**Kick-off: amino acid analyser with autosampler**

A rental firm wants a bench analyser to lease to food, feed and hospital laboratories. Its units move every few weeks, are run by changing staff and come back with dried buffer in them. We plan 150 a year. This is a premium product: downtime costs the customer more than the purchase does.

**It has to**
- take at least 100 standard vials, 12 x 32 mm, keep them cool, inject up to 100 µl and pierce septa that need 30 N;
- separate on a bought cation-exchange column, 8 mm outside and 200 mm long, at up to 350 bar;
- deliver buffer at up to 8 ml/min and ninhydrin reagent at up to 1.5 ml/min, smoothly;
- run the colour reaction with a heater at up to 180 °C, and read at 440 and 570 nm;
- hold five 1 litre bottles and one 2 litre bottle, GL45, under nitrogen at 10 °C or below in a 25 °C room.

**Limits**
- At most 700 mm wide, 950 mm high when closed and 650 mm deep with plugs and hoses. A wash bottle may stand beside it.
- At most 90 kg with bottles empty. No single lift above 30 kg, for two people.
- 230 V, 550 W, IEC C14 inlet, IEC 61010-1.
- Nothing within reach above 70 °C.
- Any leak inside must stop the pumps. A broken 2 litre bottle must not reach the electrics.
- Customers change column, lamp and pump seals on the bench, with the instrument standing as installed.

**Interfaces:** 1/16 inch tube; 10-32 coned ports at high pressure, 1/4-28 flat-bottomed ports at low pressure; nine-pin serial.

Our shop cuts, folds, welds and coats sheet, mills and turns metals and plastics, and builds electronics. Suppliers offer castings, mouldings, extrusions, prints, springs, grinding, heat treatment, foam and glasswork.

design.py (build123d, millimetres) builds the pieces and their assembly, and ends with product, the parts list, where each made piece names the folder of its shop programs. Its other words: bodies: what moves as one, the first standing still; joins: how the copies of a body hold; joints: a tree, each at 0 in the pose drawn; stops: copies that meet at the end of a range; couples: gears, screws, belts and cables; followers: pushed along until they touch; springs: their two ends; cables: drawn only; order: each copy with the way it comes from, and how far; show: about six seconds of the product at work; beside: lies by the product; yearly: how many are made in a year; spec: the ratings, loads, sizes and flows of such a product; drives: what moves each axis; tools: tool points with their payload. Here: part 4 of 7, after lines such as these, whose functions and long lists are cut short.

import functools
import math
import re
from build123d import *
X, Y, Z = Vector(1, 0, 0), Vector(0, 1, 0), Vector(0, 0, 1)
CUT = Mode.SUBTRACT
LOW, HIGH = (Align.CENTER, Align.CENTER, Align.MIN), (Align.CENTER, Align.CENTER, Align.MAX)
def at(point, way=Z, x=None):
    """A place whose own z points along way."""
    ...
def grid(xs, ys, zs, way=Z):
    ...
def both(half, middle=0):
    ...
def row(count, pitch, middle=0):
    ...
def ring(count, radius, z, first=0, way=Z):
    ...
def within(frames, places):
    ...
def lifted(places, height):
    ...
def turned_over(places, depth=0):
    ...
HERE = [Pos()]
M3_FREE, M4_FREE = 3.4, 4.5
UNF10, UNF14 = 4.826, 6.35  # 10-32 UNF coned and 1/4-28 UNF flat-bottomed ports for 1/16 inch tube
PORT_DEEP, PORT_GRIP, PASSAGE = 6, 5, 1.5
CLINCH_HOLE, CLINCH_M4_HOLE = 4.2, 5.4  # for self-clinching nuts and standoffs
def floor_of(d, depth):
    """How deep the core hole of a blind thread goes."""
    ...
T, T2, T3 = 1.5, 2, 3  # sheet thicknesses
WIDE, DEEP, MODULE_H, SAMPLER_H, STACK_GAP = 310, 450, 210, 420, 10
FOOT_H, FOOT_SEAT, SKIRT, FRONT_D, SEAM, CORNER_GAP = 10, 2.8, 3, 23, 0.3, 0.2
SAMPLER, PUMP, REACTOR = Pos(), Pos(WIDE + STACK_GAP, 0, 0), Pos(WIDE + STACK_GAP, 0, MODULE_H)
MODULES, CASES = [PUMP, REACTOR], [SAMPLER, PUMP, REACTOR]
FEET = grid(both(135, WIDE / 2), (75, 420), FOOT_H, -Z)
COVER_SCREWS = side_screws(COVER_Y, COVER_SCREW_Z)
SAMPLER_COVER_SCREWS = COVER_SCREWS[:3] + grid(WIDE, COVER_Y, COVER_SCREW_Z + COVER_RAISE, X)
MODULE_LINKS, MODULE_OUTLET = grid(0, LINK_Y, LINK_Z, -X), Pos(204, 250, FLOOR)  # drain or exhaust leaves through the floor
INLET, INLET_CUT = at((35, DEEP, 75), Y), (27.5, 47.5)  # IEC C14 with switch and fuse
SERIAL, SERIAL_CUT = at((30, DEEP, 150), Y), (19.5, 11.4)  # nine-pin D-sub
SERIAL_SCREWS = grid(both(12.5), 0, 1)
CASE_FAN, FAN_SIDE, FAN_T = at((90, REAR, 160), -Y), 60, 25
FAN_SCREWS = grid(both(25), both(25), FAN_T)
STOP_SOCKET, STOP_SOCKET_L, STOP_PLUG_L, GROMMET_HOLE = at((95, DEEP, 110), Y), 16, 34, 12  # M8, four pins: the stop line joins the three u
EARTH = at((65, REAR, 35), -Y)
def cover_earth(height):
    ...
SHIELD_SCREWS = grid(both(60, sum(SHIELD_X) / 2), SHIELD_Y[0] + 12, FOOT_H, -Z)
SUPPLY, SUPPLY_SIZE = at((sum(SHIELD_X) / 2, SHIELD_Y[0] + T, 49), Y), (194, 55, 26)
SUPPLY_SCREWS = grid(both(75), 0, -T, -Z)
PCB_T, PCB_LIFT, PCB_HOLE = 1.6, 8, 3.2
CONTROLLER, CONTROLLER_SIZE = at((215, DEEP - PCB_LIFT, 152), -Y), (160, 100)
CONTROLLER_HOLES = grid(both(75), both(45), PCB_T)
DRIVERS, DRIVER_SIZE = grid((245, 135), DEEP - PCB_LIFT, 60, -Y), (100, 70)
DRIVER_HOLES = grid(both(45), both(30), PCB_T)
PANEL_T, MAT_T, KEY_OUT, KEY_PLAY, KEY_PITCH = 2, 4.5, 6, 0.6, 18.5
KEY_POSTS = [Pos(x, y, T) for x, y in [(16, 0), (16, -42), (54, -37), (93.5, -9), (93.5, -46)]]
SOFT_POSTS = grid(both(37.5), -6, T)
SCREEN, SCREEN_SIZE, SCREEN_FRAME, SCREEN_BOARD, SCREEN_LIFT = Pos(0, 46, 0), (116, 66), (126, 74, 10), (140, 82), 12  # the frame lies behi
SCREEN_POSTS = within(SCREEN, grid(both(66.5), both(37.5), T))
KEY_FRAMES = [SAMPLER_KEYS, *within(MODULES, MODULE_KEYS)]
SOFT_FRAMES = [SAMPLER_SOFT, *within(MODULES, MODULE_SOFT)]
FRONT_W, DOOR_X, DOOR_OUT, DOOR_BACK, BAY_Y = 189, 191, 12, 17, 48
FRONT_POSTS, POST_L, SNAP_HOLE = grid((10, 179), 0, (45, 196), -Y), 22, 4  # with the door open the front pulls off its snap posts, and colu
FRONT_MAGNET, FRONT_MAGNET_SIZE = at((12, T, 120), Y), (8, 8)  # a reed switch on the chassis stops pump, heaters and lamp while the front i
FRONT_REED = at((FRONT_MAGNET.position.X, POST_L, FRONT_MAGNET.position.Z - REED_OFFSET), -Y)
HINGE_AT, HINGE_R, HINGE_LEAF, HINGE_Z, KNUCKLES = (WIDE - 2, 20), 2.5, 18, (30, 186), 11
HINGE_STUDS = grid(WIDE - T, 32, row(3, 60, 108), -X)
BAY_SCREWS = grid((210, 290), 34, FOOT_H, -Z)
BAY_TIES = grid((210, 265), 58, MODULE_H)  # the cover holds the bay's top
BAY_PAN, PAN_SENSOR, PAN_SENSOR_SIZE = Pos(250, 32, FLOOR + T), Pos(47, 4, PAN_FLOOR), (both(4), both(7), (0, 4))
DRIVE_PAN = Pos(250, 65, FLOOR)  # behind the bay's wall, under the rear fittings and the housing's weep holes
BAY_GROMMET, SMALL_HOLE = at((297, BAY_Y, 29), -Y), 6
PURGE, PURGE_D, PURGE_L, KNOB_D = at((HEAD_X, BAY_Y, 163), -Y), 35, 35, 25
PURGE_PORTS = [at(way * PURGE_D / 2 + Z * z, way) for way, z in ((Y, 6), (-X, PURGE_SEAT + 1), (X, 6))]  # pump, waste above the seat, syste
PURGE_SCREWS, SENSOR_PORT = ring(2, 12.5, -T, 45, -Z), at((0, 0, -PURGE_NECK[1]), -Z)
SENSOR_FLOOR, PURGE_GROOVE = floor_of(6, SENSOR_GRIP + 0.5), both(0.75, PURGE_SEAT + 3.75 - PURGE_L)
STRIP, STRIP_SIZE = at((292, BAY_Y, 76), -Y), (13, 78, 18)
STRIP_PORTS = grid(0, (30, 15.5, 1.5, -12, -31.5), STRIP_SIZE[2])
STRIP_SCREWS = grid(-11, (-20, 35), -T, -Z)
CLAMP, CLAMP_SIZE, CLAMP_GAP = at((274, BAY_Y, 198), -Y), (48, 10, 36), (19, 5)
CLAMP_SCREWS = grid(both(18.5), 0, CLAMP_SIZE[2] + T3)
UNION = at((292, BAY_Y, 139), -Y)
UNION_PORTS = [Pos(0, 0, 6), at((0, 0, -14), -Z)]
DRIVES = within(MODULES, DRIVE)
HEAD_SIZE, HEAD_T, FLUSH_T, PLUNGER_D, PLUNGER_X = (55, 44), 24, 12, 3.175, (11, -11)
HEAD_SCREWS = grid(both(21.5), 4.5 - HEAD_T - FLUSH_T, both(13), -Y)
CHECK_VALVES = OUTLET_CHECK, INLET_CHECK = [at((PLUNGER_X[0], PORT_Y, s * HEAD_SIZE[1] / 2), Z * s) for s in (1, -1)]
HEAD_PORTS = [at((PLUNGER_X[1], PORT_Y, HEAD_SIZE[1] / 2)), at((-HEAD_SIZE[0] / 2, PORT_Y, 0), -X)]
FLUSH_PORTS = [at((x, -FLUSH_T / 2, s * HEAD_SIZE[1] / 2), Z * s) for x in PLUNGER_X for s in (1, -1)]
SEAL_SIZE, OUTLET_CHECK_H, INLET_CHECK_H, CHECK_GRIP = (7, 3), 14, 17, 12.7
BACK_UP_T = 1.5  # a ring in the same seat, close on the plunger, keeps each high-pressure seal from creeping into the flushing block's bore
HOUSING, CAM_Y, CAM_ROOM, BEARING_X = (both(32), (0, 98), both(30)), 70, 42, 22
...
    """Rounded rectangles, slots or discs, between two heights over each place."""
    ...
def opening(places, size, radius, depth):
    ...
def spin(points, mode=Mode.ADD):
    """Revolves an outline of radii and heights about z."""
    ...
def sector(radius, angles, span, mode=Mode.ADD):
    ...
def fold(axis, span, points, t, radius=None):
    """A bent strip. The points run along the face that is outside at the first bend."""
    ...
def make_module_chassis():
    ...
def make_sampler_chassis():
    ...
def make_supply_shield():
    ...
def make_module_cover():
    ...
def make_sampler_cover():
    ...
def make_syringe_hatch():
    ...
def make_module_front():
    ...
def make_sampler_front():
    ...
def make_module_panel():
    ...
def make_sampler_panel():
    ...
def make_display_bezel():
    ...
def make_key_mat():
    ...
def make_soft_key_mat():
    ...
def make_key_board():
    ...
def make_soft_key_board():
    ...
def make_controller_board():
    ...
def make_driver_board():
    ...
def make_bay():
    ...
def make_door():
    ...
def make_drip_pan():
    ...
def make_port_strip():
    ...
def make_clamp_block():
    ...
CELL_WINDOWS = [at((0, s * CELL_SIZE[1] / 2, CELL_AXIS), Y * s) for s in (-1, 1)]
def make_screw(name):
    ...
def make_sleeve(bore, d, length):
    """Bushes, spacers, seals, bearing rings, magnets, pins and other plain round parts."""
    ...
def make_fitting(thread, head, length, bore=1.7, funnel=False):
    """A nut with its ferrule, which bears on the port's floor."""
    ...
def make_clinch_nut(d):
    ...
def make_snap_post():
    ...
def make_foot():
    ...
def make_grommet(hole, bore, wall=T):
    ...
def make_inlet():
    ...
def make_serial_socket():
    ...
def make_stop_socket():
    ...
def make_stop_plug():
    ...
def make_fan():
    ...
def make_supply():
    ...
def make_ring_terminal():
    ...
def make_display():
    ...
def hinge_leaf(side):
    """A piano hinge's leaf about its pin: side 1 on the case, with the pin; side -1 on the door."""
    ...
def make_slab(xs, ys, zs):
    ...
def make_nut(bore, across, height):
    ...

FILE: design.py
def make_back_pressure_valve():
    with BuildPart() as part:
        pad(HERE, (20, 36), 2, (0, 20))
        rod(HERE, 12, 14, 20)  # setting screw
        rod(BACK_PRESSURE_PORTS, 6, 6, -6)
        drill(PAIR_SCREWS, 3, 7, T)
    return part.part


def make_line_relief_valve():
    with BuildPart() as part:
        pad(HERE, (20, 36), 2, (0, 20))
        rod(HERE, 12, 20, 20)  # spring housing
        rod(FLUSH_VALVE_PORTS, 6, 6, -6)  # in, on to the coil, and to the drain
        drill(PAIR_SCREWS, 3, 7, T)
    return part.part


def make_tee():
    with BuildPart() as part:
        rod(HERE, 18, 16)
        rod(TEE_PORTS, 6, 7, -7)
        drill(ONE_SCREW, 3, 7, T)
    return part.part


def make_leak_sensor():
    with BuildPart() as part:
        spin([(0, 0), (5, 0), (5, 12), (3, 14), (0, 14)])
        drill(ONE_SCREW, 3, 7, T)
    return part.part


def make_mixer_motor():
    z = MIXER_H + MIXER_LID_H
    with BuildPart() as part:
        spin([(1.55, z), (MIXER_D / 2, z), (MIXER_D / 2, z + 2), (13, z + 2), (13, z + 26, 1), (0, z + 26), (0, z + 10), (1.55, z + 10)])
        drill(MIXER_SCREWS, M3_FREE, 2)
    return part.part


def make_mixer_rotor():
    z, top = WELL_ROOF + 2, MIXER_H + MIXER_LID_H + 9.9
    with BuildPart() as part:
        spin([(0, z), (4, z), (4, z + 6), (1.5, z + 6), (1.5, top), (0, top)])
    return part.part


def make_stir_bar():
    with BuildPart() as part:
        spin([(0, -5), (1.5, -5, 1.2), (1.5, 5, 1.2), (0, 5)])
    return part.part


def make_column(end):
    """A packed column along z, with a 10-32 port in each end nut."""
    with BuildPart() as part:
        rod(HERE, COLUMN_D, 2 * end, -end)
        rod(grid(0, 0, (-end, end - COLUMN_NUT)), 14, COLUMN_NUT)
        coned_port([Pos(0, 0, end), at((0, 0, -end), -Z)], 12)
    return part.part


def make_column_clip():
    with BuildPart() as part:
        block(both(5), (-6, 14), (0, T2))
        block(both(5), both(5.5), (0, 18))
        drill([at((5, 0, 14), X)], COLUMN_D, 10)
        block(both(5), both(3.6), (14, 18), CUT)
        drill([CLIP_SCREW], M3_FREE, T2)
    return part.part


def make_reactor_coil():
    r = COIL_D / 2
    with BuildPart() as part:  # its turns are drawn as rings
        spin([(r, 5.2), *[(r + 1 + k % 2 * 0.6, 5.2 + k * 1.49) for k in range(41)], (r, CORE_H - 5.2)])
    return part.part


def make_optic_plug(inside, outside=12):
    """The lamp or a detector in its M14 x 1 barrel."""
    with BuildPart() as part:
        spin([(0, -inside), (4, -inside), (4, -5), (7, -5), (7, 0), (9, 0), (9, outside), (0, outside)])
    return part.part


def make_mirror():
    with BuildPart() as part:
        rod(HERE, MIRROR_D, 3)
        rod(HERE, MIRROR_D, 3, CELL_SIZE[2] - 3)
        with Locations(Rot(0, 0, 45)):
            Box(18, 1.5, CELL_SIZE[2], align=LOW)
    return part.part


def make_lens():
    with BuildPart() as part:
        with BuildSketch(Plane.XZ):
            with BuildLine():
                Polyline((LENS_D / 2, 1.5), (LENS_D / 2, 0), (0, 0), (0, 4))
                TangentArc((0, 4), (LENS_D / 2, 1.5), tangent=(1, 0))
            make_face()
        revolve(axis=Axis.Z)
    return part.part


def make_window_screw():
    nose = GASKET_T + QUARTZ[1] - CELL_FLOOR
    with BuildPart() as part:
        spin([(1.25, nose), (2.4, nose), (2.4, -3.5), (UNF14 / 2, -3.5), (UNF14 / 2, 0), (1.25, 0)])
        with BuildSketch():
            RegularPolygon(1.5, 6, major_radius=False)
        extrude(amount=-3, mode=CUT)
    return part.part


def make_side_seal():
    width, rear = FOAM_T + 2 * T, SHELL_Y - 2 * T
    with BuildPart() as part:  # a foot with two hollow beads, drawn solid and free
        for xs, below, t in [((0, width), HOOD_T + 4, SEAL_T - 4), *[(bead, HOOD_T - SQUEEZE, 4 + SQUEEZE) for bead in ((1, 12), (width - 12, width - 1))]]:
            end = Vector(rear, roof(rear, below))
            fold("x", xs, [(below, PLINTH_H + 0.5), (below, roof(below, below)), (end.X, end.Y)], t, HOOD_R + HOOD_T - below - t)
    return part.part


def make_sill_seal():
    y0, y1, mid = HOOD_T - SQUEEZE, HOOD_T + SEAL_T, (PLINTH_H + SILL_H) / 2
    with BuildPart() as part:
        prism("x", both(INNER - 0.5), [(y1, PLINTH_H + 0.5), (y1, SILL_H), (y0, SILL_H, 3), (y0, mid + 1, 3), (y0 + 4, mid + 1), (y0 + 4, mid - 1), (y0, mid - 1, 3), (y0, PLINTH_H + 0.5, 3)])
    return part.part


def make_rear_seal():
    y, z = LINER_Y - T, REAR_H + 3
    with BuildPart() as part:
        block(both(INNER - 0.5), (y, SHELL_Y), (REAR_H, z))
        prism("x", both(255), [(y, z), (y + 8, z), (y + 8, roof(y + 8, HOOD_T - 2), 2), (y, roof(y, HOOD_T - 2), 2)])
    return part.part


def make_hood_stay(s):
    """The fixed part of a spring-balanced friction hinge, left (-1) or right (1)."""
    _, y, z = PIVOT.position
    with BuildPart() as part:
        prism("x", (s * INNER, s * (INNER - 3)), [(238, 350, 8), (326, 350, 6), (326, REAR_H + 5), (y + 6, REAR_H + 5, 3), (y + 6, z), (y - 6, z - 1), (y - 6, roof(y - 6, HOOD_T + 1)), (238, roof(238, HOOD_T + 8), 6)])
        rod([at((s * INNER, y, z), X * -s)], 12, 3)
        rod([at((s * INNER, y, z), X * -s)], 6, 28)
        rod([at((s * (INNER - 3), 258, 372), X * -s)], 18, 3)
        rod([at((s * (INNER - 3), 258, 372), X * -s)], 8, 17)
        nose = Pos(s * (INNER - 20), 258, 372) * Rot(25, 0, 0) * at((0, -8, 0), -Y)
        rod([nose], 13, 55, -55)  # spring barrel, with its adjusting screw in front
        rod([nose], 8, 1.5)
        for size in ((5, 1), (1, 5)):
            opening(lifted(nose, 1.5), size, 0.3, 1.5)
        drill(STAY_SCREWS[s > 0], M4_FREE, 3)
        add(stay_key(s, 0))
    return part.part


def stay_key(s, sweep):
    """The key on the hinge's pin, or the arc that it runs in."""
    with BuildPart() as part:
        sector(4.6 + 0.1 * bool(sweep), (0, 30 + sweep), sorted((s * (INNER - 8), s * (INNER - 22))))
    return PIVOT * at((0, 0, 0), X) * part.part


def make_hood_leaf(s):
    xs, z = (s * (INNER - 3.2), s * (INNER - 27)), -HOOD_T / 2
    with BuildPart() as part:
        with Locations(PIVOT * Pos(sum(xs) / 2, -56, z)):
            Box(abs(xs[1] - xs[0]), 108, 3, align=HIGH)
        rod([PIVOT * at((xs[0], 0, 0), X * -s)], 12, abs(xs[1] - xs[0]))
        drill([PIVOT * at((xs[0], 0, 0), X * s)], 6.06, 30)
        add(stay_key(s, HOOD_OPEN), mode=CUT)
        rod(within(PIVOT, HOOD_SCREWS[s > 0]), 10, 6, -HOOD_T - 6)
        drill(within(PIVOT, HOOD_SCREWS[s > 0]), 5, 6, HOOD_T)
    return part.part


def make_latch_body():
    with BuildPart() as part:
        spin([(4, 0.2 - WELL_Y), (8, 0.2 - WELL_Y), (8, 0), (13, 0), (13, 1.5), (11, 3), (4, 3)])
        sector(6.5, (0, 120), (-3, 3), CUT)
    return part.part


def make_latch_knob():
    with BuildPart() as part:
        spin([(0, -WELL_Y), (3.95, -WELL_Y), (3.95, 3.1), (10.5, 3.1), (10.5, 8, 2), (0, 8)])
        sector(6.3, (0, 30), (-2.5, 3.1))
        pad([Pos(4.5, 0, 0)], (29, 5), 2.5, (3.1, 18))
    return part.part


def make_latch_tongue():
    with BuildPart() as part:  # the sill's ramp draws it and the hood onto the seals; then it bears on the flat below
        prism("z", (-WELL_Y - T3, -WELL_Y), rounded(both(6), (-TONGUE_L, 6), 5))
    return part.part


def make_regulator():
    with BuildPart() as part:
        pad(HERE, (20, 62), 3, (0, 3))
        pad(HERE, (36, 36), 3, (0, 36))
        rod(HERE, 26, 30, 36)  # setting knob
        rod([at((18, 0, 28), X)], 8, 4)
        rod([at((22, 0, 28), X)], 34, 18)  # gauge
        rod(REGULATOR_PORTS, 10, 16, -16)  # shut-off valve at the inlet, and the outlet
        drill(REGULATOR_SCREWS, M3_FREE, 3)
        drill([RELIEF_PORT], 5, 7)
    return part.part


def make_drain():
    with BuildPart() as part:
        spin([(1.75, -DRAIN_L), (3, -DRAIN_L), (3, 0), (7, 0), (6, 0.5), (1.75, 0.5)])
        with BuildSketch(Plane.XY.offset(0.5)):
            RegularPolygon(2, 6, major_radius=False)
        extrude(amount=-4, mode=CUT)
    return part.part


def make_drain_elbow():
    with BuildPart() as part:
        pad(HERE, (11, 11), 1, (-ELBOW_H, 0))
        rod([ELBOW_BARB], 4.2, 15, -15)
        with Locations(*[ELBOW_BARB * Pos(0, 0, z) for z in (0, -4)]):
            Cone(2.5, 2.1, 4, align=HIGH)
        drill(HERE, 6, 5)
        drill(HERE, 4, ELBOW_H - 1.2)
        drill([ELBOW_BARB], 3, ELBOW_BARB.position.Y)
    return part.part


def make_tube_guide(length):
    w = GUIDE_W / 2
    with BuildPart() as part:
        block(both(length / 2), both(w), (0, GUIDE_W))
        block(both(length / 2), both(w - 1), (1, GUIDE_W), CUT)
        with Locations(*grid(row(int(length // 12.5) - 1, 12.5), 0, 4)):
            Box(5, GUIDE_W, GUIDE_W, align=LOW, mode=CUT)
    return part.part


def bottle_side(size, grow=0):
    d, shoulder, mouth = size
    return [(d / 2 + grow, shoulder, 30 + grow), (20 + grow, mouth - 30 + grow)]


@functools.cache
def make_bottle(size):
    d, shoulder, mouth = size
    r, wall = d / 2, 2.6
    neck = [(20, mouth - 27), (23, mouth - 26), (23, mouth - 23), (20, mouth - 22), (20, mouth - 18), (22.5, mouth - 17), (22.5, mouth - 3), (20, mouth)]
    with BuildPart() as part:
        spin([(0, 0), (r, 0, 8), *bottle_side(size), *neck, (15, mouth), (15, mouth - 30), (r - wall, shoulder - 1, 28), (r - wall, 4, 6), (0, 4)])
    return part.part


@functools.cache
def make_bottle_cap():
    top = STOPPER_RIM + 3
    with BuildPart() as part:
        spin([(22.5, -21), (26.5, -21), (26, top, 1.5), (STOPPER_D / 2 + 0.3, top), (STOPPER_D / 2 + 0.3, STOPPER_RIM), (22.5, STOPPER_RIM)])
        drill(ring(30, 27, top), 3, 24)
    return part.part


def make_tap():
    with BuildPart() as part:  # its stem sits tight in the PTFE, and is drawn with play
        spin([(0, -TAP_L), (2.07, -TAP_L), (2.07, -TAP_GRIP), (2.5, -TAP_GRIP), (2.5, 2), (2.8, 2), (2.8, 5), (0, 5)])
        drill([at((0, 3, STOPPER_PORTS[1].position.X - STOPPER_D / 2), Y)], PASSAGE, 6)  # in line with the lever
        rod([at((0, 0, 3.5), Y)], 2, 15, -3)
    return part.part


def make_bottle_net():
    d, shoulder, mouth = LARGE_BOTTLE
    r, top = d / 2, mouth - 42
    cone = 20 + (r - 20) * (mouth - 30 - top) / (mouth - 30 - shoulder)
    ribs = [(r + 1 + k % 2 * 0.7, 10 + k * 2.5) for k in range(57)]
    ribs += [(r + 1 + (cone + 0.4 - r) * k / 20 + k % 2 * 0.7, shoulder + 0.5 + (top - shoulder) * k / 20) for k in range(21)]
    with BuildPart() as part:  # the close mesh is drawn as a ribbed sleeve
        spin([(r, 7), (r - 0.6, 4.5), (r - 2.5, 2), (r - 1.3, 2), (r + 0.6, 4.5), *ribs, (cone, top), (r, shoulder)])
    return part.part


# ---------------------------------------------------------------- where the copies stand
def interleaved(count, *lists):
    """Joins lists that each hold the places of so many units, unit by unit."""
    return [place for k in range(count) for places in lists for place in places[k * len(places) // count:(k + 1) * len(places) // count]]


def each_axis(places):
    return within(Y_AXIS, places[0]) + within(X_AXIS, places[1])


FURTHER_USES = {  # standard parts that also serve in other places; their copies are numbered on
    "Supply screw": ["Shield screw"],
    "Cover screw": ["Hatch screw", "Front screw"],
    "Controller screw": ["Driver screw"],
    "Controller standoff": ["Driver standoff"],
    "Bay screw": ["Bay tie screw"],
    "Bay grommet": ["Module link grommet", "Sampler link grommet"],
    "Bulkhead nut": ["Stop socket nut"],
    "Pan leak sensor": ["Syringe leak sensor", "Union leak sensor"],
    "Window switch": ["Front switch"],
    "Tray screw": ["Tray bracket screw"],
    "Clip nut": ["Tray bracket nut"],
    "Reaction tray screw": ["Guard lid screw"],
    "Oven magnet": ["Carrier magnet"],
    "Cold plate screw": ["Grip screw", "Hot sink screw"],
    "Thermoelectric module": ["Wall thermoelectric module"],
    "Cooler fuse": ["Wall cooler fuse"],
    "Tray nipple": ["Wash nipple"],
    "Wall screw": ["Wall bracket screw"],
    "Plinth screw": ["Recess screw", "Shell screw", "Drawer screw"],
}


def uses_of(name):
    """Each copy of a piece: its use and its place."""
    return [(use, place) for use in [name, *FURTHER_USES.get(name, [])] for place in PLACES[use]]


def placed(piece, name):
    return [place * piece for _, place in uses_of(name)]


CONTROLLERS = within(CASES, CONTROLLER) + [CABINET * CABINET_BOARD]
EARTH_STUDS = within(CASES, EARTH) + within(CABINET, [CABINET_EARTH, PLINTH_EARTH]) + [cover_earth(SAMPLER_H), *within(MODULES, cover_earth(MODULE_H))]
COVER_BOND = EARTH * Pos(0, 0, 4.5) * Rot(0, 0, 90)  # a cover's lead has a nut of its own, over that of the inlet's
EARTHS = EARTH_STUDS + within(CASES, COVER_BOND)
DRIVER_BOARDS = DRIVERS + within(MODULES, DRIVERS[0])
CAM_BEARINGS = [CAM * Pos(0, 0, BEARING_X), *turned_over(CAM, BEARING_X)]
PUMP_PULLEYS = grid(PULLEY_X, (CAM_Y, CAM_Y + PUMP_CENTRES), 0, X)
PRECOLUMN_PORTS = [Pos(0, 0, 62), at((0, 0, -62), -Z)]
COOLERS = [TRAY_COOLER, REACTOR * OVEN]
WALL_COOLER, HOT_FAN, COLD_FAN = within(CABINET, [CABINET_COOLER, CABINET_COOLER * COMB_FANS[0], COLD_SINK * COMB_FANS[1]])
PANS = within(MODULES, BAY_PAN) + [VALVE_PAN] + within(MODULES, DRIVE_PAN)
UNIONS = [PUMP * UNION, REACTOR * COLUMN_UNION, *WALL_UNIONS]
CORE, PHOTOMETER = REACTOR * HEATER * Pos(0, 0, CAP_T), REACTOR * OPTICS
CORE_SEATS = [CORE * Pos(x, 0, CORE_H - length) for x, _, length in CORE_BORES]
CELL = PHOTOMETER * Pos(0, CELL_Y, OPTICS_SIZE[2] - CELL_SIZE[2])
CLINCHED = {  # each sheet: the side from which its nuts are brought in, its M3 nuts and its M4 nuts
    "Sampler chassis-1": (Z, turned_over(FEET, T) + turned_over(SAMPLER_COVER_SCREWS + FRONT_SCREWS, 2 * T), []),
    "Sampler cover-1": (Y, turned_over(HATCH_SCREWS, 2 * T), []),
    **{f"Module chassis-{n}": (Z, within(case, turned_over(FEET, T) + turned_over(COVER_SCREWS, 2 * T)), []) for n, case in enumerate(MODULES, 1)},
    **{f"Supply shield-{n}": (Y, within(case, turned_over(SHIELD_SCREWS, 2 * T)), []) for n, case in enumerate(CASES, 1)},
    **{f"Bay-{n}": (-Y, within(case, turned_over(BAY_SCREWS + BAY_TIES, 2 * T)), []) for n, case in enumerate(MODULES, 1)},
    **{f"Motor plate-{n}": (Y, [], within(frame, turned_over(PLATE_FEET, T + T3))) for n, frame in enumerate(DRIVES, 1)},
    "Left wall-1": (Y, [], turned_over(WALL_FEET[0], T + T2) + within(Y_AXIS, turned_over(BEAM_SCREWS, BEAM_T - 4.5 + T2))),
    "Right wall-1": (Y, turned_over(UNION_BRACKET_SCREWS, T + T2), turned_over(WALL_FEET[1], T + T2)),
    "Back wall-1": (Y, turned_over(WALL_SCREWS[0][2:] + WALL_SCREWS[1][2:], 2 * T2), []),
    "Compartment floor-1": (-Z, turned_over(WALL_SCREWS[0][:2] + WALL_SCREWS[1][:2], 2 * T2), []),
    "Syringe bracket-1": (X, within(SLIDES[1], turned_over(DOSING_SCREWS, 3 + T3)), within(SLIDES[1], turned_over(BRACKET_FEET, T + T3))),
    "Plinth bottom-1": (Z, within(CABINET, turned_over(CABINET_FEET, T) + turned_over(PLINTH_SCREWS, 2 * T)), []),
    "Plinth-1": (-Z, within(CABINET, turned_over(DRAWER_SCREWS, 2 * T)), []),
    "Outlet recess-1": (Y, within(CABINET, turned_over(RECESS_SCREWS, 2 * T) + within(OUTLET, turned_over(OUTLET_SCREWS, 3 + T))), []),
    "Cabinet shell-1": (Z, within(CABINET, turned_over(SHELL_SCREWS, 2 * T) + within(CABINET_COOLER, turned_over(COMB_FEET, COMB_BASE + COMB_GAP + T)) + within(REGULATOR, turned_over(REGULATOR_SCREWS, 3 + T))), []),
    "Cabinet liner-1": (Z, within(CABINET * MANIFOLD, turned_over(MANIFOLD_SCREWS, MANIFOLD_SIZE[2] + T)), turned_over(CABINET * COLD_SENSOR, T)),
}

PLACES = {
    # Cases
    "Sampler chassis": HERE,
    "Sampler cover": HERE,
    "Syringe hatch": HERE,
    "Hatch screw": HATCH_SCREWS,
    "Sampler front": HERE,
    "Module chassis": MODULES,
    "Module cover": MODULES,
    "Module front": MODULES,
    "Clinch nut": [place for _, places, _ in CLINCHED.values() for place in places],
    "Large clinch nut": [place for *_, places in CLINCHED.values() for place in places],
    "Foot": within(CASES, FEET) + within(CABINET, CABINET_FEET),
    "Foot screw": lifted(within(CASES, FEET) + within(CABINET, CABINET_FEET), FOOT_SEAT),
    "Cover screw": SAMPLER_COVER_SCREWS + within(MODULES, COVER_SCREWS),
    "Front screw": FRONT_SCREWS,
    "Front post": within(MODULES, turned_over(FRONT_POSTS)),
    "Module link grommet": within(MODULES, MODULE_LINKS),
    "Front switch": within(MODULES, FRONT_REED),
    "Front magnet": within(MODULES, FRONT_MAGNET),
    # Electrics of each unit
    "Mains inlet": within(CASES, INLET) + [CABINET * CABINET_INLET],
    "Power supply": within(CASES, SUPPLY) + [CABINET * CABINET_SUPPLY],
    "Supply screw": within(within(CASES, SUPPLY) + [CABINET * CABINET_SUPPLY], SUPPLY_SCREWS),
    "Supply shield": CASES,
    "Shield screw": within(CASES, SHIELD_SCREWS),
    "Earth stud": lifted(EARTH_STUDS, -T),
    "Earth terminal": EARTHS,
    "Toothed lock washer": lifted(EARTHS, 0.8),
    "Earth nut": lifted(EARTHS, 1.3),
    "Controller standoff": within(CONTROLLERS, lifted(CONTROLLER_HOLES, -PCB_T - PCB_LIFT)),
    "Controller board": CONTROLLERS,
    "Controller screw": within(CONTROLLERS, CONTROLLER_HOLES),
    "Driver standoff": within(DRIVER_BOARDS, lifted(DRIVER_HOLES, -PCB_T - PCB_LIFT)),
    "Driver board": DRIVER_BOARDS,
    "Driver screw": within(DRIVER_BOARDS, DRIVER_HOLES),
    "Serial socket": within(CASES, SERIAL),
    "Serial screw": within(within(CASES, SERIAL), SERIAL_SCREWS),
    "Serial nut": within(within(CASES, SERIAL), within(turned_over(SERIAL_SCREWS, 1 + T), Rot(0, 0, 30))),
    "Case fan": within(CASES, CASE_FAN),
    "Case fan screw": within(within(CASES, CASE_FAN), turned_over(FAN_SCREWS, FAN_T + T)),
    "Case fan nut": within(within(CASES, CASE_FAN), FAN_SCREWS),
    "Stop socket": within(CASES, STOP_SOCKET),
    "Stop socket nut": within(CASES, turned_over(STOP_SOCKET, T)),
    "Stop plug": within(CASES, STOP_SOCKET),
    # Key panels
    "Sampler panel": HERE,
    "Module panel": MODULES,
    "Display bezel": SOFT_FRAMES,
    "Key standoff": interleaved(3, within(KEY_FRAMES, turned_over(KEY_POSTS)), within(SOFT_FRAMES, turned_over(SOFT_POSTS))),
    "Key mat": KEY_FRAMES,
    "Soft key mat": SOFT_FRAMES,
    "Key board": lifted(KEY_FRAMES, -MAT_T - PCB_T),
    "Soft key board": lifted(SOFT_FRAMES, -MAT_T - PCB_T),
    "Key board screw": turned_over(interleaved(3, within(KEY_FRAMES, KEY_POSTS), within(SOFT_FRAMES, SOFT_POSTS)), T + MAT_T + PCB_T),
    "Display standoff": within(SOFT_FRAMES, turned_over(SCREEN_POSTS)),
    "Display": SOFT_FRAMES,
    "Display screw": within(SOFT_FRAMES, turned_over(SCREEN_POSTS, SCREEN_LIFT + PCB_T)),
    # Wet bays and doors
    "Bay": MODULES,
    "Bay screw": within(MODULES, BAY_SCREWS),
    "Bay tie screw": within(MODULES, BAY_TIES),
    "Bay grommet": within(MODULES, BAY_GROMMET),
    "Drip pan": PANS,
    "Pan leak sensor": within(PANS, PAN_SENSOR),
    "Door": MODULES,
    "Hinge case leaf": within(MODULES, Pos(*HINGE_AT, 0)),
    "Hinge door leaf": within(MODULES, Pos(*HINGE_AT, 0)),
    "Hinge stud": within(MODULES, HINGE_STUDS),
    "Hinge nut": within(MODULES, lifted(HINGE_STUDS, 2 * T)),
    "Door magnet": MODULES,
    "Port strip": within(MODULES, STRIP),
    "Strip screw": within(within(MODULES, STRIP), STRIP_SCREWS),
    "Strip fitting": within(within(MODULES, STRIP), STRIP_PORTS + turned_over(STRIP_PORTS, STRIP_SIZE[2])),
    "Clamp block": within(MODULES, CLAMP),
    "Clamp block screw": within(within(MODULES, CLAMP), turned_over(CLAMP_SCREWS, CLAMP_SIZE[2] + T3 + T)),
    "Clamp bar": within(MODULES, CLAMP),
    "Thumbscrew": within(within(MODULES, CLAMP), CLAMP_SCREWS),
    "Purge body": within(MODULES, PURGE),
    "Purge knob": within(MODULES, PURGE * Pos(0, 0, PURGE_L)),
    "Purge O-ring": within(MODULES, PURGE * Pos(0, 0, PURGE_L + sum(PURGE_GROOVE) / 2)),
    "Purge screw": within(within(MODULES, PURGE), PURGE_SCREWS),
    "Purge fitting": within(within(MODULES, PURGE), PURGE_PORTS),
    "Sensor O-ring": within(MODULES, lifted(PURGE * SENSOR_PORT, 0.4 - SENSOR_FLOOR)),
    "Pressure sensor": within(MODULES, PURGE * SENSOR_PORT),
    "Bulkhead union": UNIONS,
    "Bulkhead nut": turned_over(UNIONS, T),
    "Union fitting": within(UNIONS, UNION_PORTS),
    "Bay plug": [REACTOR * UNION],
    # Pumps
    "Pump housing": DRIVES,
    "Rod bush": within(DRIVES, grid(PLUNGER_X, BUSH_Y[1], 0, -Y)),
    "Camshaft": within(DRIVES, CAM),
    "Cam bearing inner": within(DRIVES, CAM_BEARINGS),
    "Cam bearing outer": within(DRIVES, CAM_BEARINGS),
    "Bearing cover": within(DRIVES, BEARING_COVER),
    "Bearing cover screw": within(within(DRIVES, BEARING_COVER), BEARING_COVER_SCREWS),
    "Index disc": within(DRIVES, turned_over(CAM, -SHAFT_Z[0])),
    "Index washer": within(DRIVES, turned_over(CAM, INDEX_T - SHAFT_Z[0])),
    "Index screw with thread lock": within(DRIVES, turned_over(CAM, INDEX_T + 0.8 - SHAFT_Z[0])),
    "Index sensor": within(DRIVES, BEARING_COVER * INDEX_SENSOR),
    "Index sensor screw": within(within(DRIVES, BEARING_COVER * INDEX_SENSOR), SENSOR_SCREWS),
    "Motor plate": DRIVES,
    "Motor plate screw with thread lock": within(DRIVES, PLATE_SCREWS),
    "Drive foot screw with thread lock": within(DRIVES, PLATE_FEET),

    "Pump motor": within(DRIVES, PUMP_MOTOR),
    "Pump motor shaft": within(DRIVES, PUMP_MOTOR),
    "Pump motor screw with thread lock": within(within(DRIVES, PUMP_MOTOR), PUMP_MOTOR_SCREWS),
    "Cam pulley": within(DRIVES, PUMP_PULLEYS[0]),
    "Motor pulley": within(DRIVES, PUMP_PULLEYS[1]),
    "Cam set screw": within(DRIVES, PUMP_PULLEYS[0] * at((9.5, 0, 3.5), X)),
    "Motor set screw": within(DRIVES, PUMP_PULLEYS[1] * at((7.675, 0, 3.5), X)),
    "Pump belt": within(DRIVES, PUMP_PULLEYS[0] * Pos(0, 0, 8.5 + PUMP_BELT_W / 2)),
    "Push rod": within(DRIVES, RODS),
    "Cam roller": within(within(DRIVES, RODS), at((-ROLLER_W / 2, 0, ROD_PIN), X)),
    "Roller shim": within(within(DRIVES, RODS), [at((s * ROLLER_W / 2, 0, ROD_PIN), X * s) for s in (-1, 1)]),
    "Roller pin": within(within(DRIVES, RODS), at((-8, 0, ROD_PIN), X)),
    "Rod key pin": within(DRIVES, lifted(ROD_KEYS, ROD_D / 2 - 2 - HOUSING[2][1])),
    "Plunger": within(DRIVES, RODS),
    "Plunger spring": within(DRIVES, grid(PLUNGER_X, RETAINER_T, 0, Y)),
    "Seal retainer": within(DRIVES, grid(PLUNGER_X, 0, 0, Y)),
    "Head dowel": within(DRIVES, lifted(HEAD_DOWELS, -HEAD_DOWEL_IN)),
    "Flushing block": DRIVES,
    "Plunger seal": within(DRIVES, grid(PLUNGER_X, -FLUSH_T - BACK_UP_T - SEAL_SIZE[1], 0, Y)),
    "Back-up ring": within(DRIVES, grid(PLUNGER_X, -FLUSH_T - BACK_UP_T, 0, Y)),
    "Flushing seal": within(DRIVES, grid(PLUNGER_X, -SEAL_SIZE[1], 0, Y)),
    "Pump head": DRIVES,
    "Head screw": within(DRIVES, HEAD_SCREWS),
    "Inlet check valve": within(DRIVES, INLET_CHECK),
    "Outlet check valve": within(DRIVES, OUTLET_CHECK),
    "Head fitting": within(DRIVES, HEAD_PORTS + lifted(OUTLET_CHECK, OUTLET_CHECK_H)),
    "Suction fitting": within(DRIVES, lifted(INLET_CHECK, INLET_CHECK_H)),
    "Flushing fitting": within(DRIVES, FLUSH_PORTS),
    # Equipment trays
    "Tray standoff": within(MODULES, lifted(TRAY_POSTS, -T - TRAY_LIFT)),
    "Tray screw": within(MODULES, TRAY_POSTS),
    "Corner seal": within(MODULES, TRAY_CORNERS),
    "Leak sensor": within(MODULES, LEAK_SENSOR),
    "Leak sensor screw": within(within(MODULES, LEAK_SENSOR), ONE_SCREW),
    "Gradient tray": [PUMP],
    "Degasser": [PUMP * DEGASSER],
    "Vacuum pump": [PUMP * VACUUM_PUMP],
    "Gradient manifold": [PUMP * GRADIENT],
    "Valve nose O-ring": within(PUMP * GRADIENT, lifted(GRADIENT_VALVES, RING_ROOM / 2 - NOSE_SEAT[1] - GRADIENT_FLOOR)),
    "Valve neck O-ring": within(PUMP * GRADIENT, lifted(GRADIENT_VALVES, -RING_ROOM / 2)),
    "Gradient valve": within(PUMP * GRADIENT, GRADIENT_VALVES),
    "Gradient fitting": within(PUMP * GRADIENT, GRADIENT_PORTS),
    "Gallery plug": within(PUMP * GRADIENT, GALLERY_ENDS),
    "Mixer fitting": within(PUMP * MIXER, MIXER_PORTS),
    "Mixer chamber": [PUMP * MIXER],
    "Mixer O-ring": [PUMP * MIXER * Pos(0, 0, MIXER_H - RING_ROOM / 2)],
    "Stir bar": [PUMP * MIXER * at((0, 0, WELL_FLOOR + 1.6), X)],
    "Mixer lid": [PUMP * MIXER],
    "Mixer motor": [PUMP * MIXER],
    "Mixer rotor": [PUMP * MIXER],
    "Mixer screw": within(PUMP * MIXER, MIXER_SCREWS),
    "Gradient tray screw": within(PUMP, within(DEGASSER, DEGASSER_SCREWS) + within(VACUUM_PUMP, PAIR_SCREWS) + within(GRADIENT, GRADIENT_SCREWS) + within(MIXER, MIXER_FEET)),
    "Column clip": within(PUMP * PRECOLUMN, CLIPS),
    "Clip screw": within(within(PUMP * PRECOLUMN, CLIPS), CLIP_SCREW),
    "Clip nut": turned_over(within(within(PUMP * PRECOLUMN, CLIPS), CLIP_SCREW), T2 + T),
    "Pre-column": [PUMP * PRECOLUMN * at((0, 0, 14), X)],
    "Pre-column fitting": within(PUMP * PRECOLUMN * at((0, 0, 14), X), PRECOLUMN_PORTS),
    # Coolers of sampler and oven
    "Heat sink": COOLERS,
    "Fin cover": [TRAY_COOLER],
    "Thermoelectric module": within(COOLERS, PELTIERS),
    "Cooler fuse": COOLERS,
    "Tray fuse": [TRAY_COOLER * PLATE_FUSE],
    "Oven fuse": [REACTOR * OVEN * PLATE_FUSE],
    "Sink fan": within(COOLERS, SINK_FAN),
    "Fan guard": within(COOLERS, lifted(SINK_FAN, FAN_T)),
    "Sink fan screw": within(within(COOLERS, SINK_FAN), lifted(FAN_SCREWS, GUARD_T)),
    "Cold plate screw": within(TRAY_COOLER, lifted(COLD_SCREWS, 10.5)) + within(REACTOR * OVEN, lifted(COLD_SCREWS, 11)),
    "Sink screw": within(TRAY_COOLER, lifted(SINK_FEET, SPACER_H + T)) + within(COOLERS[1], lifted(SINK_FEET, T)),
    "Temperature sensor": lifted([TRAY_COOLER * TRAY_SENSOR, REACTOR * OVEN * OVEN_SENSOR], -20),
    # Reaction module
    "Reaction tray": [REACTOR],
    "Oven block": [REACTOR * OVEN],
    "Oven magnet": within(REACTOR * OVEN, turned_over(OVEN_MAGNETS, MAGNET_SUNK)),
    "Column carrier": [REACTOR * OVEN],
    "Carrier magnet": within(REACTOR * OVEN, lifted(OVEN_MAGNETS, MAGNET_SUNK)),
    "Carrier grip": [REACTOR * OVEN],
    "Grip screw": within(REACTOR * OVEN, GRIP_SCREWS),
    "Column": [REACTOR * OVEN * at((0, 0, OVEN_TOP - COLUMN_D / 2), Y)],
    "Column fitting": within(REACTOR * OVEN, COLUMN_PORTS),
    "Oven lid": [REACTOR * OVEN],
    "Oven lid screw": within(REACTOR * OVEN, OVEN_LID_SCREWS),
    "Oven jacket": [REACTOR * OVEN],
    "Tray union bracket": [REACTOR],
    "Tray bracket screw": within(REACTOR, UNION_FEET),
    "Tray bracket nut": within(REACTOR, turned_over(UNION_FEET, 2 * T)),
    "Reactor core": [CORE],
    "Reactor coil": [CORE],
    "Reactor heater": [CORE_SEATS[0]],
    "Reactor sensor": [CORE_SEATS[1]],
    "Thermal fuse": [CORE_SEATS[2]],
    "Reactor sleeve": [CORE],
    "Reactor cap": [CORE * Pos(0, 0, -CAP_T), CORE * Pos(0, 0, CORE_H)],
    "Reactor screw": within(CORE, turned_over(CORE_SCREWS, CAP_T + T) + lifted(CORE_SCREWS, CORE_H + CAP_T)),
    "Reactor guard": [REACTOR * HEATER],
    "Guard post": within(REACTOR * HEATER, GUARD_POSTS),
    "Guard lid": [REACTOR * HEATER],
    "Guard lid screw": within(REACTOR * HEATER, lifted(GUARD_POSTS, GUARD_H + T3)),
    "Photometer block": [PHOTOMETER],
    "Photometer post": within(PHOTOMETER, OPTICS_FEET),
    "Lens": within(PHOTOMETER, [at((0, y, BEAM_Z), Y * s) for y, s in zip(LENS_Y, (-1, 1))]),
    "Lamp spacer": [PHOTOMETER * OPTIC_MOUTHS[0]],
    "Lamp house": [PHOTOMETER * OPTIC_MOUTHS[0]],
    "Lamp house screw": within(PHOTOMETER * OPTIC_MOUTHS[0], LAMP_SCREWS),
    "Lamp": [PHOTOMETER * OPTIC_MOUTHS[0] * LAMP_SEAT],
    "Detector": within(PHOTOMETER, OPTIC_MOUTHS[1:]),
    "Splitting mirror": [PHOTOMETER * Pos(0, MIRROR_Y, OPTICS_SIZE[2] - CELL_SIZE[2])],
    "Flow cell": [CELL],
    "Cell gasket": within(CELL, lifted(CELL_WINDOWS, -CELL_FLOOR)),
    "Cell window": within(CELL, lifted(CELL_WINDOWS, GASKET_T - CELL_FLOOR)),
    "Window screw": within(CELL, CELL_WINDOWS),
    "Cell fitting": within(CELL, CELL_PORTS),
    "Photometer lid": [PHOTOMETER],
    "Photometer lid screw": within(PHOTOMETER, OPTICS_LID_SCREWS),
    "Amplifier spacer": within(PHOTOMETER * AMPLIFIER, lifted(AMPLIFIER_HOLES, -PCB_T - AMPLIFIER_LIFT)),
    "Amplifier board": [PHOTOMETER * AMPLIFIER],
    "Amplifier screw": within(PHOTOMETER * AMPLIFIER, AMPLIFIER_HOLES),
    "Flush valve": [REACTOR * FLUSH_VALVE],
    "Mixing tee": [REACTOR * TEE],
    "Back-pressure valve": [REACTOR * BACK_PRESSURE],
    "Line relief valve": [REACTOR * LINE_RELIEF],
    "Reaction tray screw": within(REACTOR, within(OPTICS, lifted(OPTICS_FEET, OPTICS_LIFT + T)) + within([FLUSH_VALVE, BACK_PRESSURE, LINE_RELIEF], PAIR_SCREWS) + within([TEE, *within(HEATER, GUARD_POSTS)], ONE_SCREW)),
    # Sampler compartment
    "Left wall": HERE,
    "Right wall": HERE,
    "Back wall": HERE,
    "Compartment floor": HERE,
    "Floor lining": HERE,
    "Wall screw": WALL_SCREWS[0] + WALL_SCREWS[1],
    "Wall foot screw": WALL_FEET[0] + WALL_FEET[1] + within(SLIDES[1], BRACKET_FEET),
    "Wall grommet": WALL_HOLES,
    "Wall post": turned_over(WALL_POSTS),
    "Wall post screw": turned_over(WALL_POSTS, PANE_T + T2),
    "Front plug": FRONT_PLUGS,
    "Cooler spacer": within(TRAY_COOLER, SINK_FEET),
    "Cooled tray": [TRAY_COOLER],
    "Tray foam": [TRAY_COOLER],
    "Tray nipple": [TRAY_COOLER * TRAY_DRAIN],
    "Floor grommet": FLOOR_GROMMETS + within(MODULES, MODULE_OUTLET),
    "Syringe pan": [SYRINGE_PAN],
    "Syringe leak sensor": [SYRINGE_PAN * SYRINGE_PAN_SENSOR],
    "Union pan": [UNION_PAN],
    "Union leak sensor": [UNION_PAN * UNION_PAN_SENSOR],
    "Wall union bracket": HERE,
    "Wall bracket screw": UNION_BRACKET_SCREWS,
    "Sampler link grommet": SAMPLER_LINKS,
    "Exhaust duct": [TRAY_COOLER],
    "Duct screw": within(TRAY_COOLER, DUCT_SCREWS),
    "Duct nut": within(TRAY_COOLER, turned_over(DUCT_SCREWS, T + 3)),
    "Vial rack": RACKS,
    "Rack front": RACKS,
    "Rack screw": within(RACKS, RACK_SCREWS),
    "Port block": [PORT_BLOCK],
    "Port block screw": within(PORT_BLOCK, PORT_SCREWS),
    "Port fitting": [PORT_BLOCK * PORT_OUTLET],
    "Wash nipple": [PORT_BLOCK * WASH_OUTLET],
    "Needle O-ring": [PORT_BLOCK * NEEDLE_PORT * Pos(0, 0, -floor_of(UNF14, PORT_DEEP) - NEEDLE_GLAND[1] / 2)],
    "Needle funnel": [PORT_BLOCK * NEEDLE_PORT],
    "Window": HERE,
    "Window handle": grid((WINDOW[0][0] + HANDLE_W / 2 + 0.5, WINDOW[0][1] - HANDLE_W / 2 - 0.5), 0, sum(WINDOW[1]) / 2 - 1.5, -Y),
    "Window magnet": turned_over(WINDOW_MAGNETS),
    "Window switch": [REED],
    # Injection valve
    "Valve body": [VALVE],
    "Valve shim": lifted(VALVE, VALVE_FLOOR),
    "Valve spring": lifted(VALVE, VALVE_STACK[0]),
    "Valve thrust bearing": lifted(VALVE, VALVE_STACK[1]),
    "Valve rotor": [VALVE],
    "Rotor O-ring": lifted(VALVE, sum(ROTOR_GROOVE) / 2),
    "Valve stop pin": lifted(VALVE * VALVE_STOP, STOP_TIP - VALVE_D / 2),
    "Seal pin": within(VALVE, lifted(SEAL_PINS, -6)),
    "Rotor seal": [VALVE],
    "Stator face": [VALVE],
    "Face pin": within(VALVE, lifted(FACE_PINS, -3.7)),
    "Valve stator": [VALVE],
    "Stator screw": within(VALVE, STATOR_SCREWS),
    "Stator fitting": within(VALVE, STATOR_PORTS),
    "Valve motor": [VALVE],
    "Valve motor shaft": [VALVE],
    "Valve screw": within(VALVE, VALVE_SCREWS),
    # Belt axes, Y then X
    "Y beam": [Y_AXIS],
    "X beam": [X_AXIS],
    "Beam screw": within(Y_AXIS, BEAM_SCREWS),
    "Stay rod": lifted(STAYS, STAY_L + 4.5),
    "Stay nut": sum(STAY_NUTS, []),
    "Wide cable clamp": WIDE_CLAMPS,
    "Head cable clamp": [SLIDES[0] * HEAD_CLAMP, BRIDGE_CLAMP],
    "Cable clamp screw": within(WIDE_CLAMPS, WIDE_CLAMP_SCREWS) + within([SLIDES[0] * HEAD_CLAMP, BRIDGE_CLAMP], HEAD_CLAMP_SCREW),
    "Cable clamp nut": turned_over(within(WIDE_CLAMPS[0], WIDE_CLAMP_SCREWS), CABLE_CLAMP_H + T2),
    "Cable trough": HERE,
    "Trough screw": TROUGH_SCREWS,
    "Trough nut": turned_over(TROUGH_SCREWS, T + T2),
    "Y rail": [Y_AXIS],
    "Y carriage": SADDLES[:1],
    "X rail": [X_AXIS],
    "X carriage": SADDLES[1:],
    "Y rail screw": within(Y_AXIS, AXIS_RAIL_SCREWS[0]),
    "X rail screw": within(X_AXIS, AXIS_RAIL_SCREWS[1]),
    "Axis buffer": each_axis(AXIS_BUFFERS),
    "Axis stop bush": each_axis(AXIS_BUFFERS),
    "Axis buffer screw": lifted(each_axis(AXIS_BUFFERS), AXIS_STOP_H),
    "Axis home switch": each_axis(AXIS_SENSORS),
    "Axis switch screw": within(each_axis(AXIS_SENSORS), SENSOR_SCREWS),
    "Axis motor": each_axis(AXIS_MOTORS),
    "Axis motor shaft": each_axis(AXIS_MOTORS),
    "Axis motor screw": within(each_axis(AXIS_MOTORS), lifted(MOTOR_HOLES, BEAM_T)),
    "Axis pulley": lifted(each_axis(AXIS_MOTORS), BEAM_T + 1),
    "Axis set screw": within(each_axis(AXIS_MOTORS), at((7, 0, BEAM_T + 4.5), X)),
    "Idler sleeve": each_axis(AXIS_IDLERS),
    "Idler wheel": each_axis(AXIS_IDLERS),
    "Idler screw": lifted(each_axis(AXIS_IDLERS), 18),
    "Y belt": [Y_AXIS * Pos(IDLER_X[0], BELT_Y, BELT_Z)],
    "X belt": [X_AXIS * Pos(MOTOR_X[1], BELT_Y, BELT_Z)],
    "Saddle": SADDLES,
    "Rider dowel": within(SADDLES, lifted(RIDER_DOWELS, -5)),
    "Saddle screw": within(SADDLES, SADDLE_SCREWS),
    "Rider screw": within(SADDLES, RIDER_SCREWS),
    "Belt clamp": SADDLES,
    "Belt clamp screw": within(SADDLES, BELT_SCREWS),
    # Screw slides, needle then syringe
    "Slide plate": SLIDES,
    "Slide rail": within(SLIDES, SLIDE_RAIL),
    "Slide carriage": within(SLIDES, SLIDE_RAIL * Pos(Z_TRAVEL / 2, 0, 0)),
    "Slide rail screw": within(SLIDES, SLIDE_RAIL_SCREWS),
    "Slide buffer": within(SLIDES, SLIDE_BUFFERS),
    "Slide stop bush": within(SLIDES, SLIDE_BUFFERS),
    "Slide buffer screw": within(SLIDES, lifted(SLIDE_BUFFERS, SLIDE_STOP_H)),
    "Slide home switch": within(SLIDES, SLIDE_SENSOR),
    "Slide switch screw": within(within(SLIDES, SLIDE_SENSOR), SENSOR_SCREWS),
    "Motor shelf": SLIDES,
    "Shelf screw": within(SLIDES, SHELF_SCREWS),
    "Slide motor": within(SLIDES, SLIDE_MOTOR),
    "Lead screw": within(SLIDES, SLIDE_MOTOR),
    "Lead nut": within(SLIDES, Pos(0, SCREW_Y, 0)),
    "Slide motor screw": within(within(SLIDES, SLIDE_MOTOR), lifted(MOTOR_HOLES, BEAM_T)),
    "Nut carrier": SLIDES,
    "Nut screw": within(SLIDES, NUT_SCREWS),
    "Carrier screw": within(SLIDES, CARRIER_SCREWS),
    "Needle": [SLIDES[0] * TOOL_SEAT],
    "Needle guide": SLIDES[:1],
    "Guide screw": within(SLIDES[0], GUIDE_SCREWS),
    "Syringe bracket": SLIDES[1:],
    "Bracket screw": within(SLIDES[1], lifted(SLIDE_MOUNTS, T3)),
    "Bracket grommet": [SLIDES[1] * BRACKET_HOLE],
    "Syringe plunger": [SLIDES[1] * TOOL_SEAT],
    "Syringe barrel": [SLIDES[1] * TOOL_SEAT],
    "Syringe collar": [SLIDES[1] * TOOL_SEAT],
    "Dosing valve": SLIDES[1:],
    "Dosing plug": SLIDES[1:],
    "Dosing actuator": SLIDES[1:],
    "Dosing screw": within(SLIDES[1], DOSING_SCREWS),
    "Dosing fitting": within(SLIDES[1], DOSING_PORTS),
    # Cabinet
    "Plinth": [CABINET],
    "Plinth bottom": [CABINET],
    "Plinth screw": within(CABINET, PLINTH_SCREWS),
    "Plinth drawer": [CABINET],
    "Drawer screw": within(CABINET, DRAWER_SCREWS),
    "Cable gland": [CABINET * GLAND],
    "Gland nut": turned_over(CABINET * GLAND, T),
    "Outlet recess": [CABINET],
    "Recess screw": within(CABINET, RECESS_SCREWS),
    "Outlet block": [CABINET * OUTLET],
    "Outlet screw": within(CABINET * OUTLET, OUTLET_SCREWS),
    "Outlet fitting": within(CABINET * OUTLET, OUTLET_PORTS),
    "Cabinet shell": [CABINET],
    "Shell screw": within(CABINET, SHELL_SCREWS),
    "Side foam": within(CABINET, grid((T - HALF, INNER + T), 0, 0)),
    "Rear foam": [CABINET],
    "Floor foam": within(CABINET, grid(0, 0, row(3, FLOOR_FOAM_T, T + FLOOR_FOAM_T))),
    "Cabinet floor": [CABINET],
    "Tube curb": [CABINET],
    "Drain": [CABINET * DRAIN],
    "Drain elbow": [CABINET * DRAIN_ELBOW],
    "Cabinet liner": [CABINET],
    "Hinge block": within(CABINET, grid((T - HALF, INNER + T), 0, 0)),
    "Hinge block screw": within(CABINET, turned_over(STAY_SCREWS[0] + STAY_SCREWS[1], 3 + 2 * T + FOAM_T)),
    "Sill": [CABINET],
    "Sill screw": within(CABINET, SILL_SCREWS),
    "Side seal": within(CABINET, grid((-HALF, INNER), 0, 0)),
    "Sill seal": [CABINET],
    "Rear seal": [CABINET],
    "Cold block": [WALL_COOLER],
    "Wall thermoelectric module": within(WALL_COOLER, WALL_PELTIERS),
    "Wall cooler fuse": within(WALL_COOLER, WALL_FUSES),
    "Hot sink": [WALL_COOLER],
    "Hot sink spacer": within(WALL_COOLER, turned_over(COMB_FEET, COMB_BASE)),
    "Hot sink screw": within(WALL_COOLER, COMB_FEET),
    "Hot fan": [HOT_FAN],
    "Hot fan screw": within(HOT_FAN, lifted(LARGE_FAN_SCREWS, GUARD_T)),
    "Cold sink": [CABINET * COLD_SINK],
    "Cold fan": [COLD_FAN],
    "Cold fan screw": within(COLD_FAN, lifted(LARGE_FAN_SCREWS, GUARD_T)),
    "Sink cover": [HOT_FAN, COLD_FAN],
    "Large fan guard": lifted([HOT_FAN, COLD_FAN], FAN_T),
    "Cold block screw": within(WALL_COOLER, lifted(COLD_BLOCK_SCREWS, PELTIER_T + FOAM_T + T + COMB_BASE)),
    "Gas manifold": [CABINET * MANIFOLD],
    "Manifold screw": within(CABINET * MANIFOLD, MANIFOLD_SCREWS),
    "Gas fitting": within(CABINET * MANIFOLD, MANIFOLD_PORTS),
    "Gas inlet": [CABINET * MANIFOLD * MANIFOLD_INLET],
    "Manifold plug": [CABINET * MANIFOLD * at((MANIFOLD_SIZE[0] / 2 - PORT_GRIP, 0, 6), X)],
    "Gas regulator": [CABINET * REGULATOR],
    "Relief valve": [CABINET * REGULATOR * RELIEF_PORT],
    "Regulator screw": within(CABINET * REGULATOR, REGULATOR_SCREWS),
    "Air sensor": [CABINET * COLD_SENSOR],
    "Gas grommet": within(CABINET, [GAS_HOLE, FAN_HOLE]),
    "Liner grommet": within(CABINET, turned_over(FAN_HOLE, FOAM_T + 2 * T)),
    "Rear tube guide": [CABINET * GUIDES[0][1]],
    "Corner tube guide": [CABINET * GUIDES[1][1]],
    "Side tube guide": [CABINET * GUIDES[2][1]],
    "Front tube guide": [CABINET * GUIDES[3][1]],
    "Hood": [CABINET],
    "Left hood stay": [CABINET],
    "Right hood stay": [CABINET],
    "Left hood leaf": [CABINET],
    "Right hood leaf": [CABINET],
    "Stay screw": within(CABINET, STAY_SCREWS[0] + STAY_SCREWS[1]),
    "Hood washer": within(CABINET * PIVOT, HOOD_SCREWS[0] + HOOD_SCREWS[1]),
    "Hood screw": within(CABINET * PIVOT, lifted(HOOD_SCREWS[0] + HOOD_SCREWS[1], 1)),
    "Latch body": within(CABINET, LATCH_KNOBS),
    "Latch knob": within(CABINET, LATCH_KNOBS),
    "Latch tongue": within(CABINET, LATCHES),
    "Latch nut": within(CABINET, turned_over(LATCHES, HOOD_T)),

    # Bottles
    "Bottle": within(CABINET, BOTTLES) + [WASH_BOTTLE],
    "Ninhydrin bottle": [CABINET * NINHYDRIN],
    "Bottle net": [CABINET * NINHYDRIN],
    "Valve head": MOUTHS,
    "Bottle cap": MOUTHS[:-1],
    "Wash bottle cap": MOUTHS[-1:],
    "Head tap": within(MOUTHS, STOPPER_TAPS),
    "Gas nut": within(MOUTHS, STOPPER_PORTS[0]),
    "Liquid nut": within(MOUTHS, STOPPER_PORTS[1]),
}

if __name__ == "__main__":
    assembly = Compound(children=[
        *placed(make_sampler_chassis(), "Sampler chassis"),  # Sampler chassis
        *placed(make_sampler_cover(), "Sampler cover"),  # Sampler cover
        *placed(make_syringe_hatch(), "Syringe hatch"),  # Syringe hatch
        *placed(make_sampler_front(), "Sampler front"),  # Sampler front
        *placed(make_module_chassis(), "Module chassis"),  # Module chassis
        *placed(make_module_cover(), "Module cover"),  # Module cover
        *placed(make_module_front(), "Module front"),  # Module front
        *placed(make_clinch_nut(3), "Clinch nut"),  # Clinch nut
        *placed(make_clinch_nut(4), "Large clinch nut"),  # Large clinch nut
        *placed(make_foot(), "Foot"),  # Foot
        *placed(make_screw("ISO7380 M3x6"), "Foot screw"),  # Foot screw
        *placed(make_screw("ISO7380 M3x5"), "Cover screw"),  # Cover screw
        *placed(make_snap_post(), "Front post"),  # Front post
        *placed(make_sleeve(0, *FRONT_MAGNET_SIZE), "Front magnet"),  # Front magnet
        *placed(make_inlet(), "Mains inlet"),  # Mains inlet
        *placed(make_supply(), "Power supply"),  # Power supply
        *placed(make_screw("ISO7380 M3x6"), "Supply screw"),  # Supply screw
        *placed(make_supply_shield(), "Supply shield"),  # Supply shield
        *placed(make_sleeve(0, 4, 12), "Earth stud"),  # Earth stud
        *placed(make_ring_terminal(), "Earth terminal"),  # Earth terminal
        *placed(make_sleeve(4.3, 8, 0.5), "Toothed lock washer"),  # Toothed lock washer
        *placed(make_nut(4, 7, 3.2), "Earth nut"),  # Earth nut
        *placed(make_sleeve(3, CLINCH_HOLE, PCB_LIFT), "Controller standoff"),  # Controller standoff
        *placed(make_controller_board(), "Controller board"),  # Controller board
        *placed(make_screw("ISO7380 M3x6"), "Controller screw"),  # Controller screw
        *placed(make_driver_board(), "Driver board"),  # Driver board
        *placed(make_serial_socket(), "Serial socket"),  # Serial socket
        *placed(make_screw("ISO7380 M3x6"), "Serial screw"),  # Serial screw
        *placed(make_nut(3, 5.5, 2.4), "Serial nut"),  # Serial nut
        *placed(make_fan(), "Case fan"),  # Case fan
        *placed(make_screw("ISO7380 M3x30"), "Case fan screw"),  # Case fan screw
        *placed(make_nut(3, 5.5, 2.4), "Case fan nut"),  # Case fan nut
        *placed(make_stop_socket(), "Stop socket"),  # Stop socket
        *placed(make_stop_plug(), "Stop plug"),  # Stop plug
        *placed(make_sampler_panel(), "Sampler panel"),  # Sampler panel
        *placed(make_module_panel(), "Module panel"),  # Module panel
        *placed(make_display_bezel(), "Display bezel"),  # Display bezel
        *placed(make_sleeve(3, CLINCH_HOLE, T + MAT_T), "Key standoff"),  # Key standoff
        *placed(make_key_mat(), "Key mat"),  # Key mat
        *placed(make_soft_key_mat(), "Soft key mat"),  # Soft key mat
        *placed(make_key_board(), "Key board"),  # Key board
        *placed(make_soft_key_board(), "Soft key board"),  # Soft key board
        *placed(make_screw("ISO7380 M3x5"), "Key board screw"),  # Key board screw
        *placed(make_sleeve(3, CLINCH_HOLE, SCREEN_LIFT), "Display standoff"),  # Display standoff
        *placed(make_display(), "Display"),  # Display
        *placed(make_screw("ISO7380 M3x6"), "Display screw"),  # Display screw
        *placed(make_bay(), "Bay"),  # Bay
        *placed(make_screw("ISO7380 M3x5"), "Bay screw"),  # Bay screw
        *placed(make_grommet(SMALL_HOLE, 4), "Bay grommet"),  # Bay grommet
        *placed(make_drip_pan(), "Drip pan"),  # Drip pan
        *placed(make_slab(*PAN_SENSOR_SIZE), "Pan leak sensor"),  # Pan leak sensor
        *placed(make_door(), "Door"),  # Door
        *placed(hinge_leaf(1), "Hinge case leaf"),  # Hinge case leaf
        *placed(hinge_leaf(-1), "Hinge door leaf"),  # Hinge door leaf
        *placed(make_sleeve(0, 3, 6), "Hinge stud"),  # Hinge stud
        *placed(make_nut(3, 5.5, 2.4), "Hinge nut"),  # Hinge nut
        *placed(make_slab((FRONT_W, DOOR_X - 0.5), (8, 18), (85, 125)), "Door magnet"),  # Door magnet
        *placed(make_port_strip(), "Port strip"),  # Port strip
        *placed(make_screw("ISO7380 M3x8"), "Strip screw"),  # Strip screw
        *placed(make_fitting(UNF14, 7, 10), "Strip fitting"),  # Strip fitting
        *placed(make_clamp_block(), "Clamp block"),  # Clamp block
        *placed(make_screw("ISO7380 M4x10"), "Clamp block screw"),  # Clamp block screw
